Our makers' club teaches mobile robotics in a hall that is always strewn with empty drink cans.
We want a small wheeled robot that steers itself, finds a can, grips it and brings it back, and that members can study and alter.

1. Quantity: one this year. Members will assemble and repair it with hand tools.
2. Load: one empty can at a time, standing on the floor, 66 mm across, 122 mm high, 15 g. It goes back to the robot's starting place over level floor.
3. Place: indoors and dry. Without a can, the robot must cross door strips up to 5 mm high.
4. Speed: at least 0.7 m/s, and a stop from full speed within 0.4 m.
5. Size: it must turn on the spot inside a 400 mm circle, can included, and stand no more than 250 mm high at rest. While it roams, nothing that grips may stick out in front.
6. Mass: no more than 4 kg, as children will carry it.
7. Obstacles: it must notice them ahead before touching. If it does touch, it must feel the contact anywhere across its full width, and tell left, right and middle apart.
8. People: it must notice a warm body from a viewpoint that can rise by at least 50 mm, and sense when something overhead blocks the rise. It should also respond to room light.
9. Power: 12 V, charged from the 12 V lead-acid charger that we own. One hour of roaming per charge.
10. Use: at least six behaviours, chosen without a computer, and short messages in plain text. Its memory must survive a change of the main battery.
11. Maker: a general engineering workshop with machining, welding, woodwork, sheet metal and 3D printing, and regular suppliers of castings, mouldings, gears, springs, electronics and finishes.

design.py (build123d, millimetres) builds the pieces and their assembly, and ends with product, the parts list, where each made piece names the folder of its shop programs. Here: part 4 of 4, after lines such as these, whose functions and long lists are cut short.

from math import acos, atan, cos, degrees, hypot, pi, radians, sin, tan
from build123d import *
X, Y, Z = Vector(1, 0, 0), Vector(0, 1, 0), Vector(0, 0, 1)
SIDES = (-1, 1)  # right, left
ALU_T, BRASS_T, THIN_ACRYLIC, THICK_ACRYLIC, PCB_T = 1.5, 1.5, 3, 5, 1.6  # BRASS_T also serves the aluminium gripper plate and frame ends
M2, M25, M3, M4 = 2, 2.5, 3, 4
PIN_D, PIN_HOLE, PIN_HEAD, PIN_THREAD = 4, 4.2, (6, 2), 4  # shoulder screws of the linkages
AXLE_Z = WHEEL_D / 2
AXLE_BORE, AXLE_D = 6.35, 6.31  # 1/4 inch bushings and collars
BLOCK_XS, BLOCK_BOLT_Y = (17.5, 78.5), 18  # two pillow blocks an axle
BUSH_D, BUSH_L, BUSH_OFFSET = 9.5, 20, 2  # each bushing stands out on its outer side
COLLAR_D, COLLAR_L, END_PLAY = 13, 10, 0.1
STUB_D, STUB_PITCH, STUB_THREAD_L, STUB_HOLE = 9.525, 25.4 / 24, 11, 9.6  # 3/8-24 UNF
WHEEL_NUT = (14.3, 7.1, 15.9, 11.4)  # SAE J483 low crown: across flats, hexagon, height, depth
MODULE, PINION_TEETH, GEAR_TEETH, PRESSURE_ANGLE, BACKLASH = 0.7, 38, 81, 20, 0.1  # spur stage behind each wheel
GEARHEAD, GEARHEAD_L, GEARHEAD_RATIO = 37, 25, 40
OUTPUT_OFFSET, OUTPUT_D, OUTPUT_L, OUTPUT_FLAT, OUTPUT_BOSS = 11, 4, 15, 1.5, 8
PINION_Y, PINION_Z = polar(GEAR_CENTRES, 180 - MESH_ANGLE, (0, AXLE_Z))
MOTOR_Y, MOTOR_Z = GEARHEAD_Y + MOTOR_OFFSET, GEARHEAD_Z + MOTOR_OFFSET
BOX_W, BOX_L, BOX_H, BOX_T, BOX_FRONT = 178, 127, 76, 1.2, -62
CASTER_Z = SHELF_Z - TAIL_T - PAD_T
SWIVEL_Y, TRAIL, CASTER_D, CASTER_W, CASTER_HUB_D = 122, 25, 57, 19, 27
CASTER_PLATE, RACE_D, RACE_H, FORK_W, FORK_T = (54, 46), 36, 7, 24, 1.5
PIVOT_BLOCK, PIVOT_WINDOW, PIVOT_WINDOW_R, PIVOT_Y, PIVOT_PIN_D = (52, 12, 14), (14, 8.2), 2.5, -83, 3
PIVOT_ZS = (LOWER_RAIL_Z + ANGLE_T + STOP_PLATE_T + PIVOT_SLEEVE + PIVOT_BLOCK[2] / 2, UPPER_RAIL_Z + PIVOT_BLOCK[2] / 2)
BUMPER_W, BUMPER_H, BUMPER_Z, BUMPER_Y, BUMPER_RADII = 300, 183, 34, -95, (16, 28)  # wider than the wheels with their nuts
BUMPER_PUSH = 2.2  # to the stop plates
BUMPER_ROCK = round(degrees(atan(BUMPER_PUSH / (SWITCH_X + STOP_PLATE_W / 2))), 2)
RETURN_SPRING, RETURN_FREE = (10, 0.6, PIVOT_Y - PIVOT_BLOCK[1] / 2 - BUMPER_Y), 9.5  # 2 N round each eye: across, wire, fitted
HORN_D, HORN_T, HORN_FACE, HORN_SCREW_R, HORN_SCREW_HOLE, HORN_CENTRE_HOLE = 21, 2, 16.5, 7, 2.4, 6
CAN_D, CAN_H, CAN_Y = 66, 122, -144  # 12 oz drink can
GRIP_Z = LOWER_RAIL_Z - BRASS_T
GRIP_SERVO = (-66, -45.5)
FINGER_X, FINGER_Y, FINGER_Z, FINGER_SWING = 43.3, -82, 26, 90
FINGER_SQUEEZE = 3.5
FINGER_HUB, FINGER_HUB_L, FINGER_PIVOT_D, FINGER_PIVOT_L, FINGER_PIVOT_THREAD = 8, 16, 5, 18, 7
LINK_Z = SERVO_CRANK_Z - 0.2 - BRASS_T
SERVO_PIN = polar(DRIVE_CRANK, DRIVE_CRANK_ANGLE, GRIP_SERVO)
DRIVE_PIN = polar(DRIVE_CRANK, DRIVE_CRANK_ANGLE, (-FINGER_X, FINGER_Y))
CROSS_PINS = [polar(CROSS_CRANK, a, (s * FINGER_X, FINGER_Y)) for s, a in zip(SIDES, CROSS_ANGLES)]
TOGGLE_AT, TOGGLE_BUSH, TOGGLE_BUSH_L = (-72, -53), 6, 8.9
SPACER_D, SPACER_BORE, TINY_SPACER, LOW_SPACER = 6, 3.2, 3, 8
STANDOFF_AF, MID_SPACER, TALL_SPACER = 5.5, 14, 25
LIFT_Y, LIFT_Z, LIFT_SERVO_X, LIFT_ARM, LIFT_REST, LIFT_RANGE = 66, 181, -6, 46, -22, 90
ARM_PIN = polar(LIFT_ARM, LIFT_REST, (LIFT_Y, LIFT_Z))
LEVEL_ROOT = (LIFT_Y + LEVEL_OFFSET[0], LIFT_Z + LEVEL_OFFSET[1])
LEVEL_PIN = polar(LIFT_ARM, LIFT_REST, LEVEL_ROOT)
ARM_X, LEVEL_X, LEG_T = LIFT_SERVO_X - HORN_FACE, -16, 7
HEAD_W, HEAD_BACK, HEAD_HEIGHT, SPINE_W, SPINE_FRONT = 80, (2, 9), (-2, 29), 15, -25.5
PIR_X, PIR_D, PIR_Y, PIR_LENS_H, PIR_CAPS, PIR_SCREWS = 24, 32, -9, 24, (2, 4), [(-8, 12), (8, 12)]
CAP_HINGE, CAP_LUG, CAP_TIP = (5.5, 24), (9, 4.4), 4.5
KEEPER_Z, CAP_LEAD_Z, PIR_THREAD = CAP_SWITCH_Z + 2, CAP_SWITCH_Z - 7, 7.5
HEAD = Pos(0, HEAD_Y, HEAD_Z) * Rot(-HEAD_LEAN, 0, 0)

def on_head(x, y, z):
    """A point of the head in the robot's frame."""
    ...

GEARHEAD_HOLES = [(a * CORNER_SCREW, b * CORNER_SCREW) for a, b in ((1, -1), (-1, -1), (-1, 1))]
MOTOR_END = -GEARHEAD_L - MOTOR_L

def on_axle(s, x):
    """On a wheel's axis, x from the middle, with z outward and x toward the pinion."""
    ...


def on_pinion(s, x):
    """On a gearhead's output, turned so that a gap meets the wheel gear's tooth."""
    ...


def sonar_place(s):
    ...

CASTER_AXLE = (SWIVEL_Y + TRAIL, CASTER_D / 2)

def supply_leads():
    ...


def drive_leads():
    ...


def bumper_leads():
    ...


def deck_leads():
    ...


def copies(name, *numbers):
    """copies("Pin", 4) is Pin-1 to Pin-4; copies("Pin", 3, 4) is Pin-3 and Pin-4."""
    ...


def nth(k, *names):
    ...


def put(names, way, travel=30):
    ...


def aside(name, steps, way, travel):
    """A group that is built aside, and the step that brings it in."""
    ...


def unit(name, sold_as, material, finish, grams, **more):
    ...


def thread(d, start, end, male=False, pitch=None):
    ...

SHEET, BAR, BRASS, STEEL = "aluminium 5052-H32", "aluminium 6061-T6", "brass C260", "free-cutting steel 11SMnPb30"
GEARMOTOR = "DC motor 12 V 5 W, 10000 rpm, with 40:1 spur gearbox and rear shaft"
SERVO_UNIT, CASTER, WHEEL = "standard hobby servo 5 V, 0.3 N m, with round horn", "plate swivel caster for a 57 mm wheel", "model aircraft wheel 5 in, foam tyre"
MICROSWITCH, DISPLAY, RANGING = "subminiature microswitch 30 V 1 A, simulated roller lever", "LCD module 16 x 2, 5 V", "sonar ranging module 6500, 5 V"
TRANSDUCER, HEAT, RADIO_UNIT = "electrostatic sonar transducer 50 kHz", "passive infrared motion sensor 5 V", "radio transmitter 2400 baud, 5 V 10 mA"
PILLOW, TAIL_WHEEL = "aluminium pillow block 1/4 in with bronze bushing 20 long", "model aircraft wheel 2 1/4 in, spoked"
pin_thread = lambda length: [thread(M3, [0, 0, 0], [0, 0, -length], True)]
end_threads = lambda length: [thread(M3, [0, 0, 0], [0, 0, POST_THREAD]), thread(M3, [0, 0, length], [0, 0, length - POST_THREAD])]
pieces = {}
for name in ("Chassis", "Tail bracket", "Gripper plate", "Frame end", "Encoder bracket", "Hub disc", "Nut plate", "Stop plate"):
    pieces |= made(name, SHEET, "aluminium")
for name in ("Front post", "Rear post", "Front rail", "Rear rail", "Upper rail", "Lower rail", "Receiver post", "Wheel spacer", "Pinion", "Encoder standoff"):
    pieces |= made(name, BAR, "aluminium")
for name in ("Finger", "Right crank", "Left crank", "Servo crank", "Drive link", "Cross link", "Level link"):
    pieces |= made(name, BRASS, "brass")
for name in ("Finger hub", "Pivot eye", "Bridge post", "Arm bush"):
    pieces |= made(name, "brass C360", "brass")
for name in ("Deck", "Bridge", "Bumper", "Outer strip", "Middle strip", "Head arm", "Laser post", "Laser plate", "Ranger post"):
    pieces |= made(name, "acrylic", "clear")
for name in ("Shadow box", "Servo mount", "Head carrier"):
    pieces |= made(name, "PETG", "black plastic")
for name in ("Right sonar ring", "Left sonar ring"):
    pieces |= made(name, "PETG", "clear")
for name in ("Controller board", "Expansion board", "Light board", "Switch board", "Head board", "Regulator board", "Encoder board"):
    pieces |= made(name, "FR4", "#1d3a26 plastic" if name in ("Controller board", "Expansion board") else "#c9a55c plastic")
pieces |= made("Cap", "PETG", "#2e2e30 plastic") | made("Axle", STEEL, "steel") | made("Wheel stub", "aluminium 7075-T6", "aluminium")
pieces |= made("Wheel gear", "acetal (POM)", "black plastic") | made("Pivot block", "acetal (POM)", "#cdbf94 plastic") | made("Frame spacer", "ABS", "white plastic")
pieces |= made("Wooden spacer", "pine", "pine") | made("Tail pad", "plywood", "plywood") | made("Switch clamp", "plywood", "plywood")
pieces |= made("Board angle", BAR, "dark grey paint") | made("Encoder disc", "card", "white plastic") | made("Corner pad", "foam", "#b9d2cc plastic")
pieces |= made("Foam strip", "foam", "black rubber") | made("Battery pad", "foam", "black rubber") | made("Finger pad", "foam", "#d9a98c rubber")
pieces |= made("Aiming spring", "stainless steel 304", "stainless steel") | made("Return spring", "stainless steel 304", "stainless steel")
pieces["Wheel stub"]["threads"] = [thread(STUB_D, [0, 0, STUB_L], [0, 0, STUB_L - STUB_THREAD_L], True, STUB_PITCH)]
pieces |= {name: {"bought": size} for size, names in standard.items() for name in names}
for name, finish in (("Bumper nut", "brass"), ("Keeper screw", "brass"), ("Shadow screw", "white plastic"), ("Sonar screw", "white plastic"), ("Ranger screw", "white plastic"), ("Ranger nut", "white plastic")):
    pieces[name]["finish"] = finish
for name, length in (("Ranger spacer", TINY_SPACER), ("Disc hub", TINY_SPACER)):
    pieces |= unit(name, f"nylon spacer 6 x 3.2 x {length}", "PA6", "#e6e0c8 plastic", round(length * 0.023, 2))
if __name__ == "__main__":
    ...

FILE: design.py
    for bought in (
        unit("Battery", "sealed lead-acid battery 12 V 2.2 Ah, 177 x 34 x 60 (LC-R122R2 case)", "ABS", "black plastic", 920),
        unit("Tab receptacle", "fully insulated Faston 187 receptacle, spring clip", "PA6", "#3d6fb5 plastic", 0.6),
        unit("Fuse holder", "in-line holder with mini blade fuse 32 V 5 A", "PA6", "black plastic", 4),
        unit("Low spacer", "nylon spacer 6 x 8, tapped M3", "PA6", "#e6e0c8 plastic", 0.2, threads=[thread(M3, [0, 0, 0], [0, 0, LOW_SPACER])]),
        unit("Pivot sleeve", "aluminium spacer 6 x 3.2 x 5.5", BAR, "aluminium", 0.3),
        unit("Socket strip", "socket strip 1 x 14, 2.54 pitch, 8.5 high", "PBT-GF30", "black plastic", 1.1),
        unit("Link header", "stacking header 1 x 14, 2.54 pitch, 5.5 stack, 6 post", "brass C260", "black plastic", 1.3),
        unit("Display header", "stacking header 1 x 14, 2.54 pitch, 16.5 stack, 6 post", "brass C260", "#b9a25a paint", 1.8),
        unit("Backup pack", "battery holder with 3 C cells, 4.5 V", "ABS", "black plastic", 225),
        unit("Pillow block", PILLOW, BAR, "aluminium", 11), unit("Bushing", PILLOW, "phosphor bronze", "bronze", 6),
        unit("Collar", "set-screw shaft collar 1/4 in", "mild steel S235", "zinc steel", 7, threads=[thread(M4, [COLLAR_D / 2, 0, 0], [AXLE_BORE / 2, 0, 0])]),
        unit("Tyre", WHEEL, "foam", "black rubber", 80), unit("Wheel hub", WHEEL, "PA6", "grey plastic", 38),  # the shop opens its bore and drills it for the drive pin
        unit("Wheel nut", "acorn nut 3/8-24 UNF", "mild steel S235", "chrome", 12, threads=[thread(STUB_D, [0, 0, 0], [0, 0, WHEEL_NUT[3]], pitch=STUB_PITCH)]),
        unit("Gearmotor", GEARMOTOR, "mild steel S235", "#b8b184 paint", 132,
             threads=[thread(M3, [*at, 0], [*at, -7]) for at in GEARHEAD_HOLES] + [thread(M25, [*at, -GEARHEAD_L], [*at, 6 - GEARHEAD_L]) for at in GEARHEAD_HOLES]),
        unit("Motor cap", GEARMOTOR, "PA6-GF30", "black plastic", 2), unit("Motor rotor", GEARMOTOR, "mild steel S235", "steel", 28), unit("Gearhead output", GEARMOTOR, "steel C45", "steel", 8),
        unit("Board standoff", "hexagon standoff 5.5 x 14, M3", BAR, "aluminium", 0.8, threads=[thread(M3, [0, 0, 0], [0, 0, MID_SPACER])]),
        unit("Display standoff", "hexagon standoff 5.5 x 25, M3", BAR, "black paint", 1.5, threads=end_threads(TALL_SPACER)),
        unit("Caster plate", CASTER, "mild steel S235", "zinc steel", 45), unit("Caster fork", CASTER, "mild steel S235", "zinc steel", 28),
        unit("Caster tyre", TAIL_WHEEL, "rubber NR", "black rubber", 22), unit("Caster hub", TAIL_WHEEL, "PA6", "#c9c9c4 plastic", 5),
        unit("Pack tie", "releasable cable tie 3 x 300", "PA6", "white plastic", 0.6, flexible=True), unit("Corner tie", "cable tie 3 x 100", "PA6", "white plastic", 0.3, flexible=True),
        unit("Post tie", "cable tie 3 x 60", "PA6", "white plastic", 0.2, flexible=True),
        unit("Front band", "rubber band 5 x 1 x 80", "rubber NR", "#b79b68 rubber", 1), unit("Rear band", "rubber band 5 x 1 x 90", "rubber NR", "#b79b68 rubber", 1),
        unit("Infrared emitter", "LED 5 mm, 940 nm, 1.4 V 50 mA, 0.07 W", "PC", "#3b3450 plastic", 0.3),
        unit("Infrared receiver", "infrared receiver module 40 kHz, 5 V", "steel DC01", "zinc steel", 3),
        unit("Microswitch", MICROSWITCH, "PA6", "black plastic", 2), unit("Switch lever", MICROSWITCH, "stainless spring steel 301", "stainless steel", 0.2, flexible=True),
        unit("Sonar transducer", TRANSDUCER, "steel DC01", "blackened steel", 6), unit("Sonar grille", TRANSDUCER, "steel DC01", "#3f2f22 paint", 2),
        unit("Servo", SERVO_UNIT, "ABS", "black plastic", 41), unit("Servo horn", SERVO_UNIT, "PA6", "white plastic", 1.8),
        unit("Horn screw", SERVO_UNIT, "mild steel S235", "blackened steel", 0.2),
        unit("Link pin", "shoulder screw 4 x 2, M3", "stainless steel 303", "stainless steel", 0.8, threads=pin_thread(PIN_THREAD)),
        unit("Head pin", "shoulder screw 4 x 5, M3", "stainless steel 303", "stainless steel", 1.1, threads=pin_thread(PIN_THREAD)),
        unit("Arm pin", "shoulder screw 4 x 12, M3", "stainless steel 303", "stainless steel", 1.8, threads=pin_thread(PIN_THREAD)),
        unit("Finger pivot", "shoulder screw 5 x 18, M3", "stainless steel 303", "stainless steel", 4, threads=pin_thread(FINGER_PIVOT_THREAD)),
        unit("Thumb screw", "knurled thumb screw M3 x 10", "PA6", "black plastic", 3, threads=pin_thread(10)),
        unit("Can", "empty drink can 66 x 122", "aluminium 3003-H14", "white paint", 15, prop=True),
        unit("Main switch", "toggle switch 28 V 5 A", "brass C260", "chrome", 5, threads=[thread(TOGGLE_BUSH, [0, 0, TOGGLE_BUSH_L - THICK_ACRYLIC], [0, 0, -THICK_ACRYLIC], True, 0.75)]),
        unit("Beeper", "piezo beeper 5 V", "ABS", "#d9b13b plastic", 4),
        unit("Mode switch", "DIP switch, 8 ways, 2.54 pitch", "PBT-GF30", "#b23a32 plastic", 2), unit("Light cell", "photoresistor 5 mm, 10 k", "PC", "#c98a5a plastic", 0.2),
        unit("Radio", RADIO_UNIT, "ABS", "#26262a plastic", 12), unit("Radio top", RADIO_UNIT, "FR4", "#d9a066 plastic", 2),
        unit("Laser", "laser diode module 5 V 1 mW", "brass C360", "brass", 6),
        unit("Ranging module", RANGING, "FR4", "#d2a86a plastic", 8), unit("Ranging parts", RANGING, "ABS", "#3a3630 plastic", 9),
        unit("Display", DISPLAY, "FR4", "#2f6b3c plastic", 12), unit("Display bezel", DISPLAY, "steel DC01", "zinc steel", 8), unit("Display glass", DISPLAY, "glass", "#33443a plastic", 12),
        unit("Heat sensor", HEAT, "ABS", "black plastic", 11, threads=[thread(M3, [x, HEAD_BACK[0], z], [x, HEAD_BACK[0] - PIR_THREAD, z]) for x, z in PIR_SCREWS]),
        unit("Heat lens", HEAT, "HDPE", "white plastic", 1.5),
    ):
        pieces |= bought

    bodies = {
        "frame": [],
        "caster fork": nth(1, "Caster fork", "Caster axle", "Caster nut"), "caster wheel": nth(1, "Caster hub", "Caster tyre"),
        "bumper": nth(1, "Bumper", "Middle strip", "Right sonar ring", "Left sonar ring", "Shadow box") + copies("Strip screw", 3) + copies("Strip nut", 3) + copies("Strip washer", 3) + copies("Sonar screw", 6) + copies("Sonar nut", 6)
        + [c for name in ("Outer strip", "Insert", "Pivot eye", "Bumper washer", "Bumper nut", "Sonar transducer", "Sonar grille", "Shadow screw", "Infrared emitter") for c in copies(name, 2)],
        "gripper horn": nth(1, "Servo horn", "Horn screw", "Servo crank", "Link pin", "Pin nut") + copies("Crank screw", 2),
        "right finger": nth(1, "Finger", "Finger pad", "Finger hub", "Right crank") + copies("Link pin", 2, 3) + copies("Pin nut", 2, 3),
        "left finger": nth(2, "Finger", "Finger pad", "Finger hub") + ["Left crank-1", "Link pin-4", "Pin nut-4"],
        "drive link": ["Drive link-1"], "cross link": ["Cross link-1"],
        "head arm": ["Servo horn-2", "Horn screw-2", "Head arm-1", "Arm bush-1"] + copies("Arm screw", 2), "level link": ["Level link-1"], "cap": ["Cap-1"],
        "head": ["Head carrier-1", "Link pin-6", "Microswitch-7", "Switch lever-7", "Arm pin-1"] + copies("Head pin", 2) + copies("Insert", 6, 9) + copies("Sensor screw", 4)
        + [c for name in ("Heat sensor", "Heat lens", "Keeper screw") for c in copies(name, 2)],
    }
    hinge = lambda name, on, moves, at, axis, **more: {"name": name, "type": "hinge", "on": on, "moves": moves, "at": at, "axis": axis, **more}
    joints, couples, drives, axle_steps, drive_steps, wheel_steps = [], [], [], [], [], []
    for k, s, side in zip((1, 2), SIDES, ("right", "left")):
        wheel, pinion, rotor, out = side + " wheel", side + " pinion", side + " rotor", X * s
        bodies[wheel] = nth(k, "Axle", "Wheel stub", "Stub screw", "Drive pin", "Wheel gear", "Wheel spacer", "Wheel hub", "Tyre", "Hub disc", "Wheel nut")
        bodies[wheel] += copies("Collar", 2 * k - 1, 2 * k) + copies("Collar screw", 2 * k - 1, 2 * k)
        bodies[pinion], bodies[rotor] = nth(k, "Gearhead output", "Pinion", "Pinion screw"), nth(k, "Motor rotor", "Disc hub", "Encoder disc")
        joints += [hinge(wheel, "frame", wheel, [s * BLOCK_XS[1], 0, AXLE_Z], X), hinge(pinion, "frame", pinion, [s * BOX_W / 2, PINION_Y, PINION_Z], X),
                   hinge(rotor, "frame", rotor, [s * (BOX_W / 2 + MOTOR_END), MOTOR_Y, MOTOR_Z], X)]
        couples += [{"follows": pinion, "drive": wheel, "ratio": -GEAR_TEETH / PINION_TEETH, "between": nth(k, "Pinion", "Wheel gear")},
                    {"follows": rotor, "drive": pinion, "ratio": GEARHEAD_RATIO, "between": nth(k, "Motor rotor", "Gearhead output"), "unit": True}]
        # 11 mN m an ampere, 85.3:1, 70 % through the gears: 0.45 A running, 1.1 A where the driver's chopper limits it
        drives.append({"joint": wheel, "by": nth(k, "Gearmotor", "Motor rotor"), "rated": 0.3, "peak": 0.72, "speed": 700})
        axle_steps += [  # the axle lines up its two blocks before they are bolted down
            put(nth(2 * k - 1, "Pillow block", "Bushing"), Z, 70), {"put": nth(2 * k, "Pillow block", "Bushing"), "path": [out * -BUSH_OFFSET, Z * 70]},
            put(copies("Collar", 2 * k - 1, 2 * k), Z, 70), put(f"Axle-{k}", out, 110)]
        drive_steps += [
            put(copies("Collar screw", 2 * k - 1, 2 * k), Z),
            {"group": side + " motor", "steps": [
                {"put": nth(k, "Gearmotor", "Motor cap", "Motor rotor", "Gearhead output")}, put(f"Encoder bracket-{k}", Z),
                put(copies("Bracket screw", 2 * k - 1, 2 * k) + [f"Gearhead screw-{k}"], -out, 45),
                put(f"Disc hub-{k}", -out), put(f"Encoder disc-{k}", -out), put(f"Encoder standoff-{k}", Z), put(f"Standoff screw-{2 * k - 1}", out),
                put(f"Encoder board-{k}", -out), put(f"Standoff screw-{2 * k}", -out)]},
            {"put": [f"@{side} motor"], "path": [out * -(OUTPUT_L + 1), Z * 60]}, put(copies("Motor screw", 3 * k - 2, 3 * k), out),
            put(f"Pinion-{k}", out), put(f"Pinion screw-{k}", on_pinion(s, 0).y_axis.direction)]
        wheel_steps += [
            *aside(side + " stub", [{"put": [f"Wheel stub-{k}"]}, put(f"Drive pin-{k}", out, 60)], out, 40), put(f"Stub screw-{k}", on_axle(s, 0).y_axis.direction),
            *[put(names, out, 60) for names in (f"Wheel gear-{k}", f"Wheel spacer-{k}", nth(k, "Wheel hub", "Tyre"), f"Hub disc-{k}", f"Wheel nut-{k}")]]
    joints += [
        hinge("caster swivel", "frame", "caster fork", [0, SWIVEL_Y, CASTER_Z - RACE_H], Z), hinge("caster wheel", "caster fork", "caster wheel", [0, *CASTER_AXLE], X),
        {"name": "bumper", "type": "turn-slide", "on": "frame", "moves": "bumper", "at": [0, PIVOT_Y, PIVOT_ZS[1]], "axis": Y, "about": Z,
         "range": {"slide": [0, BUMPER_PUSH], "turn": [-BUMPER_ROCK, BUMPER_ROCK]}},
        hinge("gripper", "frame", "gripper horn", [*GRIP_SERVO, GRIP_Z - HORN_FACE], -Z, range=[-FINGER_SQUEEZE, FINGER_SWING]),
        hinge("drive link", "gripper horn", "drive link", [*SERVO_PIN, LINK_Z], Z), hinge("right finger", "frame", "right finger", [-FINGER_X, FINGER_Y, FINGER_Z], -Z),
        hinge("cross link", "right finger", "cross link", [*CROSS_PINS[0], LINK_Z], Z), hinge("left finger", "frame", "left finger", [FINGER_X, FINGER_Y, FINGER_Z], Z),
        hinge("head lift", "frame", "head arm", [ARM_X, LIFT_Y, LIFT_Z], X, range=[0, LIFT_RANGE]),
        hinge("head level", "head arm", "head", [ARM_X, *ARM_PIN], X), hinge("level link", "frame", "level link", [LEVEL_X, *LEVEL_ROOT], X),
        hinge("cap", "head", "cap", on_head(0, *CAP_HINGE), X, range=[0, CAP_TIP]),
    ]
    drives += [{"joint": joint, "by": nth(k, "Servo", "Servo horn"), "rated": 0.15, "peak": 0.3, "speed": 300} for k, joint in ((1, "gripper"), (2, "head lift"))]

    head_up, head_back = HEAD.z_axis.direction, HEAD.y_axis.direction
    strips = copies("Outer strip", 2) + ["Middle strip-1"]
    switch = lambda k: nth(k, "Microswitch", "Switch lever")
    finger_steps = lambda k, crank, s: aside(f"finger {k}", [
        {"put": [f"Finger hub-{k}"]}, put(crank, -Z), put(f"Finger-{k}", X * -s), put(f"Finger pad-{k}", X * -s)], -Z, 30) + [put(f"Finger pivot-{k}", -Z), put(f"Finger nut-{k}", Z, 8)]
    pivot_steps = lambda k: [{"put": [f"Pivot block-{k}"]}, put(f"Pivot eye-{k}", -Y), put(f"Pivot pin-{k}", Z)]
    order = [
        {"put": ["Chassis-1"]}, put(copies("Lip nut", 2), Y, 8), put("Wooden spacer-1", Z, 90), *axle_steps,
        *aside("tail", [
            {"put": ["Tail bracket-1"]}, put("Tail pad-1", -Z, 60), put(nth(1, "Caster plate", "Caster fork"), -Z, 60), put(copies("Tail bolt", 4), Z, 40),
            put(copies("Tail nut", 4), -Z, 12), put(nth(1, "Caster hub", "Caster tyre"), -Z, 60), put("Caster axle-1", X, 40), put("Caster nut-1", -X)], -Z, 100),
        put(copies("Block bolt", 8), Z, 70), put(copies("Block nut", 8), -Z), *drive_steps,
        put("Battery-1", Z, 90), put(copies("Tab receptacle", 2) + ["Fuse holder-1"], Z), put(copies("Front post", 2), Z, 60),
        *[step for k in (1, 2) for step in aside(f"rear post {k}", [{"put": [f"Rear post-{k}"]}, put(f"Battery pad-{k}", -Z)], Z, 60)],
        put(copies("Wall screw", 2), -X), put(copies("Wall screw", 3, 4), X),
        put(copies("Flange screw", 2), -Y), put(copies("Flange screw", 3, 4), Y),
        put("Backup pack-1", Z, 60), {"put": ["Front band-1"], "in_place": "wound"},  # the bands are stretched over the tail
        *aside("regulator", [{"put": ["Regulator board-1"]}, put(copies("Foam strip", 2), -Z)], Z, 60),
        {"put": ["Pack tie-1"], "in_place": "tied"}, {"put": ["Rear band-1"], "in_place": "wound"},
        *aside("front rail", [{"put": ["Front rail-1"]}, put(copies("Rail nut", 2), -Z), put(copies("Receiver post", 2), -Z), put(copies("Receiver screw", 2), Z),
                              put(copies("Infrared receiver", 2), -Z), {"put": copies("Post tie", 2), "in_place": "tied"}], -Y, 40), put(copies("Rail screw", 2), -Y),
        *aside("rear rail", [{"put": ["Rear rail-1"]}, put(copies("Rail nut", 3, 4), -Z)], Z, 40), put(copies("Rail screw", 3, 4), Y),
        *aside("lower frame", [
            {"put": ["Lower rail-1"]}, put(copies("Frame spacer", 2), Y), put(copies("Clamp screw", 4), -Z), put(copies("Stop plate", 3), Z), put(copies("Stop nut", 4), Z),
            *[put(switch(k), Z) for k in (1, 2, 3)], put(copies("Switch clamp", 2), Z), put(copies("Clamp nut", 4), Z), put(copies("Pivot sleeve", 2), Z),
            *aside("lower pivot", pivot_steps(1), Z, 30), put("Gripper plate-1", -Z), put(copies("Pivot screw", 2), Z, 40), put(copies("Pivot nut", 2), -Z),
            put(nth(1, "Servo", "Servo horn", "Horn screw"), -Z, 40), put(copies("Nut plate", 2), Z), put(copies("Gripper servo screw", 4), -Z),
            put("Servo crank-1", -Z), put(copies("Crank screw", 2), -Z),
            *finger_steps(1, "Right crank-1", -1), *finger_steps(2, "Left crank-1", 1),
            {"put": ["Cross link-1"], "path": [-Z * 5, Y * 20, -Z * 30]}, put("Drive link-1", -Z),
            put(copies("Link pin", 4), -Z), *[{"put": [f"Pin nut-{k}"], "path": [Z * 3, way * 40]} for k, way in enumerate((-X, -Y, -X, -Y), 1)]], -Z, 40),
        put(copies("Lower frame screw", 2), -Y),
        *aside("upper frame", [
            {"put": ["Upper rail-1"]}, put(copies("Frame spacer", 3, 4), Y), put(copies("Clamp screw", 5, 8) + copies("Pivot screw", 3, 4), -Z, 40),
            *aside("upper pivot", pivot_steps(2), Z, 40), put(copies("Stop plate", 4, 6), Z), put(copies("Stop nut", 5, 10), Z), *[put(switch(k), Z) for k in (4, 5, 6)],
            put(copies("Switch clamp", 3, 5), Z), put(copies("Clamp nut", 5, 8) + copies("Pivot nut", 3, 4), Z)], -Y, 40),
        put("Frame end-1", -X, 60), put("Frame end-2", X, 60), put(copies("End washer", 2), -Y), put(copies("Upper frame screw", 2) + copies("End screw", 2), -Y), put(copies("End nut", 2), Y),
        put("Foot nut-1", -X), put("Foot nut-2", X), put(copies("Foot washer", 2), Y), put(copies("Foot screw", 2), Y),
        put(copies("Corner pad", 2), -Y), {"put": copies("Corner tie", 6), "in_place": "tied"}, *wheel_steps, put(copies("Return spring", 2), -Y),
        *aside("bumper", [
            {"put": ["Bumper-1"]}, put(strips, -Y), put(copies("Strip washer", 3), -Y), put(copies("Strip screw", 3), -Y), put(copies("Strip nut", 3), Y),
            *[step for k, s, side in zip((1, 2), SIDES, ("Right", "Left")) for step in aside(f"sonar {k}", [
                {"put": [f"{side} sonar ring-1"]}, put(nth(k, "Sonar transducer", "Sonar grille"), sonar_place(s).z_axis.direction)], Y, 30)],
            put(copies("Sonar screw", 6), -Y), put(copies("Sonar nut", 6), Y), *aside("shadow box", [{"put": ["Shadow box-1"]}, put(copies("Insert", 2), -Y)], Y, 30),
            put(copies("Shadow screw", 2), -Y), put(copies("Infrared emitter", 2), Y)], -Y, 40),
        put(copies("Bumper washer", 2), -Y), put(copies("Bumper nut", 2), -Y),
        *aside("deck", [
            {"put": ["Deck-1"]}, put("Main switch-1", -Z), put("Switch nut-1", Z), put("Servo mount-1", Z), put(copies("Mount screw", 2), Z), put(copies("Deck nut", 4, 5), -Z), put(copies("Insert", 3, 5), -X),
            put(nth(2, "Servo", "Servo horn", "Horn screw"), -X, 50), put(copies("Lift servo screw", 2), -X),
            *aside("head", [
                {"put": ["Head carrier-1"]}, put(copies("Insert", 6, 8), -X), put("Insert-9", X), put(switch(7), head_up), put(copies("Keeper screw", 2), -head_back),
                *[put(nth(k, "Heat sensor", "Heat lens"), -head_back) for k in (1, 2)],
                put(copies("Sensor screw", 4), head_back), put("Cap-1", head_up), put("Head pin-1", -X), put("Head pin-2", X)], Y, 60),
            put("Level link-1", -X), put(copies("Link pin", 5, 6), -X),
            *aside("head arm", [{"put": ["Head arm-1"]}, put("Arm bush-1", -X)], -X, 30), put(copies("Arm screw", 2) + ["Arm pin-1"], -X),
            *aside("head board", [{"put": ["Board angle-1"]}, put("Head board-1", X), put(copies("Head board screw", 2), X), put(copies("Head board nut", 2), -X)], Z, 40),
            put(copies("Angle screw", 2), Z), put(copies("Deck nut", 2, 3), -Z),
            *[step for k, screw in enumerate(copies("Under screw", 8) + ["Controller screw-1"], 1) for step in (put(screw, -Z), put(f"Low spacer-{k}", Z))],
            *[step for k in (1, 2, 3, 4) for step in (put(f"Edge under screw-{k}", -Z), put(f"Board standoff-{k + 4}", Z))],
            *aside("controller", [{"put": ["Controller board-1"]}, put(copies("Socket strip", 2), Z)], Z, 30),
            put(["Deck nut-1"] + copies("Board standoff", 4) + copies("Display standoff", 4), Z), *aside("switches", [{"put": ["Switch board-1"]}, put("Mode switch-1", Z)], Z, 30),
            *[step for k in (1, 2) for step in aside(f"light {k}", [{"put": [f"Light board-{k}"]}, put(f"Light cell-{k}", Z)], Z, 30)],
            *aside("expansion", [{"put": ["Expansion board-1"]}, put("Link header-1", -Z)], Z, 30),
            *aside("display", [{"put": nth(1, "Display", "Display bezel", "Display glass")}, put("Display header-1", -Z)], Z, 30),
            put(copies("Stack screw", 4) + copies("Display screw", 4) + copies("Edge board screw", 4), Z, 50),
            *aside("laser", [{"put": ["Laser post-1"]}, put(copies("Aiming spring", 3), -Y), put("Laser plate-1", -Y), put(copies("Aiming screw", 3), Y), put("Laser-1", -Y)], Z, 60),
            *aside("rangers", [
                {"put": ["Ranger post-1"]}, put(copies("Ranger spacer", 2), -Y), put(nth(1, "Ranging module", "Ranging parts"), -Y), put(copies("Ranger screw", 2), -Y),
                put(copies("Ranger spacer", 3, 4), Y), put(nth(2, "Ranging module", "Ranging parts"), Y), put(copies("Ranger nut", 2), Y)], Z, 70),
            put("Beeper-1", Z), put(nth(1, "Radio", "Radio top"), Z), put(copies("Bridge post", 2), Z), put(copies("Bridge screw", 2), -Z), put("Bridge-1", Z),
            put(copies("Bridge washer", 2), Z), put(copies("Bridge screw", 3, 4), Z)], Z, 100),
        put(copies("Thumb screw", 2) + copies("Deck screw", 2), Z), put("Can-1", Z, 220),
    ]

    pairs = lambda a, b, how, count=2: [[f"{a}-{k}", f"{b}-{k}", how] for k in range(1, count + 1)]
    onto = lambda names, other, how: [[name, other, how] for name in names]
    product = {
        "name": "SR04 can-collecting robot",
        "yearly": 1,
        "pieces": pieces,
        "bodies": bodies,
        "joins": onto(copies("Lip nut", 2), "Chassis-1", "press") + onto(copies("Rail nut", 2), "Front rail-1", "press") + onto(copies("Rail nut", 3, 4), "Rear rail-1", "press")
        + pairs("Drive pin", "Wheel stub", "press") + pairs("Pivot pin", "Pivot block", "press") + pairs("Disc hub", "Motor rotor", "glue") + pairs("Encoder disc", "Disc hub", "glue")
        + pairs("Infrared receiver", "Receiver post", "glue") + pairs("Finger pad", "Finger", "glue") + onto(copies("Infrared emitter", 2), "Shadow box-1", "glue")
        + pairs("Finger", "Finger hub", "solder") + [["Right crank-1", "Finger hub-1", "solder"], ["Left crank-1", "Finger hub-2", "solder"]]  # soft solder, which leaves the brass half hard
        + [["Sonar transducer-1", "Right sonar ring-1", "glue"], ["Sonar transducer-2", "Left sonar ring-1", "glue"], ["Laser-1", "Laser plate-1", "glue"]]
        + onto(copies("Socket strip", 2), "Controller board-1", "solder") + [["Link header-1", "Expansion board-1", "solder"], ["Display header-1", "Display-1", "solder"]]
        + [["Mode switch-1", "Switch board-1", "solder"]] + pairs("Light cell", "Light board", "solder")
        + onto(copies("Tab receptacle", 2), "Battery-1", "clamp") + pairs("Battery pad", "Rear post", "glue") + pairs("Post tie", "Receiver post", "tie")
        + onto(copies("Frame spacer", 2), "Lower rail-1", "glue") + onto(copies("Frame spacer", 3, 4), "Upper rail-1", "glue")  # tacked on, so that they go in with their rails
        + [["Arm bush-1", "Head arm-1", "glue"]]  # epoxy
        + onto(strips, "Bumper-1", "glue") + onto(nth(1, "Laser post", "Ranger post"), "Deck-1", "glue") + onto(copies("Foam strip", 2), "Regulator board-1", "glue")
        + onto(copies("Insert", 2), "Shadow box-1", "press") + onto(copies("Insert", 3, 5), "Servo mount-1", "press")
        + onto(copies("Insert", 6, 9), "Head carrier-1", "press")  # the inserts are knurled and go in hot
        + onto(nth(1, "Beeper", "Radio"), "Deck-1", "glue") + [["Fuse holder-1", "Battery-1", "glue"]]  # double-sided tape
        + [[f"Corner tie-{k + 1}", f"{name}-{k // 3 + 1}", "tie"] for k in range(6) for name in ("Corner pad", "Frame end")]
        + [["Pack tie-1", other, "tie"] for other in nth(1, "Backup pack", "Regulator board", "Tail pad")]
        + [[band, other, "tie"] for band in nth(1, "Front band", "Rear band") for other in nth(1, "Backup pack", "Tail pad")],  # stretched rubber, with no knot
        "joints": joints,
        "loops": [{"between": ["drive link", "right finger"], "at": [*DRIVE_PIN, LINK_Z], "axis": Z}, {"between": ["cross link", "left finger"], "at": [*CROSS_PINS[1], LINK_Z], "axis": Z},
                  {"between": ["level link", "head"], "at": [LEVEL_X, *LEVEL_PIN], "axis": X}],
        "couples": couples,
        "drives": drives,
        "stops": [{"joint": "cap", "at": 0, "between": ["Cap-1", "Head carrier-1"]}, {"joint": "cap", "at": CAP_TIP, "between": ["Cap-1", "Head carrier-1"]},
                  {"joint": "bumper.slide", "at": 0, "between": ["Pivot eye-2", "Pivot pin-2"]}, {"joint": "bumper.slide", "at": BUMPER_PUSH, "between": ["Bumper-1", "Stop plate-6"]},
                  {"joint": "bumper.turn", "at": -BUMPER_ROCK, "between": ["Bumper-1", "Stop plate-4"]}, {"joint": "bumper.turn", "at": BUMPER_ROCK, "between": ["Bumper-1", "Stop plate-5"]}],
        "bends": [[name, "Bumper-1"] for name in copies("Switch lever", 6)] + [["Switch lever-7", "Cap-1"]],
        "springs": [{"copy": f"Return spring-{k}", "from": ["bumper", [0, BUMPER_Y, z]], "to": ["frame", [0, BUMPER_Y + RETURN_SPRING[2], z]]} for k, z in zip((1, 2), PIVOT_ZS)],
        # Its weight lies 13 behind the axle and 91 up, so the tail lifts at 1.4 m/s2. The controller ramps its speed at 1 m/s2, slows to 0.25 m/s
        # where the sonars see something, and lets the motors coast when they are off. In a harder stop it dips 4.4 degrees onto the skid,
        # with the fingers 6 mm clear of the floor, and falls back onto its caster.
        "rolls": {"along": -Y, "wheels": [["right wheel", "Tyre-1"], ["left wheel", "Tyre-2"], ["caster wheel", "Caster tyre-1"]]},
        "tools": [{"on": "Finger-1", "at": [0, CAN_Y, FINGER_Z], "payload_kg": 0.015}],
        # 12 V rail: battery (2.2 Ah) > 5 A fuse at its tab > 4 A fuse on the regulator board > main switch, which cuts every drive > controller board, 2.4 A at most.
        #   The charger plugs into the regulator board, between fuse and switch.
        #   Each power lead has a plug of its own kind: battery XT30, switch Micro-Fit 2, 12 V JST VH 3, 5 V Micro-Fit 3, backup pack JST PH 2.
        #   Right and left motor: two DRV8871 bridges (3.6 A), each limited to 1.1 A, where it loses 0.7 W; sockets "right motor" and "left motor".
        # 5 V logic rail: the controller's own converter, 0.2 A. Programs load at the socket "download".
        #   The 4.5 V backup pack keeps the memory, through 1 k at the pack and a lead of its own to the socket "memory".
        #   Encoders: Schmitt triggers > timer inputs, sockets "right encoder" and "left encoder". Beeper: its own socket. Display and expansion board: stacking headers.
        # 5 V auxiliary rail: step-down converter on the regulator board, 3 A > expansion board.
        #   Gripper and lift servo (0.6 A each): timer outputs. Ranging modules: a ribbon each, pin to pin; a thin lead runs on to each transducer.
        #   Bumper switches (three normally closed pairs in series), infrared receivers and mode switches: shift registers. Light cells: analogue multiplexer.
        #   Heat sensors and cap switch: through the head board. Infrared emitters and laser: transistors. Radio: the serial output.
        #   The emitters' plug is a JST XH 2 and the laser's a JST ZH 2, so that neither fits the other's socket.
        "cables": supply_leads() + drive_leads() + bumper_leads() + deck_leads(),
        "order": order,
        "show": [{"move": {"gripper": FINGER_SWING, "head lift": LIFT_RANGE}, "seconds": 1.2}, {"move": {"head lift": 0}, "seconds": 0.8}, {"move": {"gripper": 0}, "seconds": 0.8},
                 {"move": {"roll": 400}, "seconds": 2}, {"move": {"bumper.turn": 1}, "seconds": 0.3}, {"move": {"bumper.turn": 0}, "seconds": 0.3}, {"move": {"gripper": FINGER_SWING}, "seconds": 0.8}],
        "spec": {"grams": 4000, "volts": 12},
    }
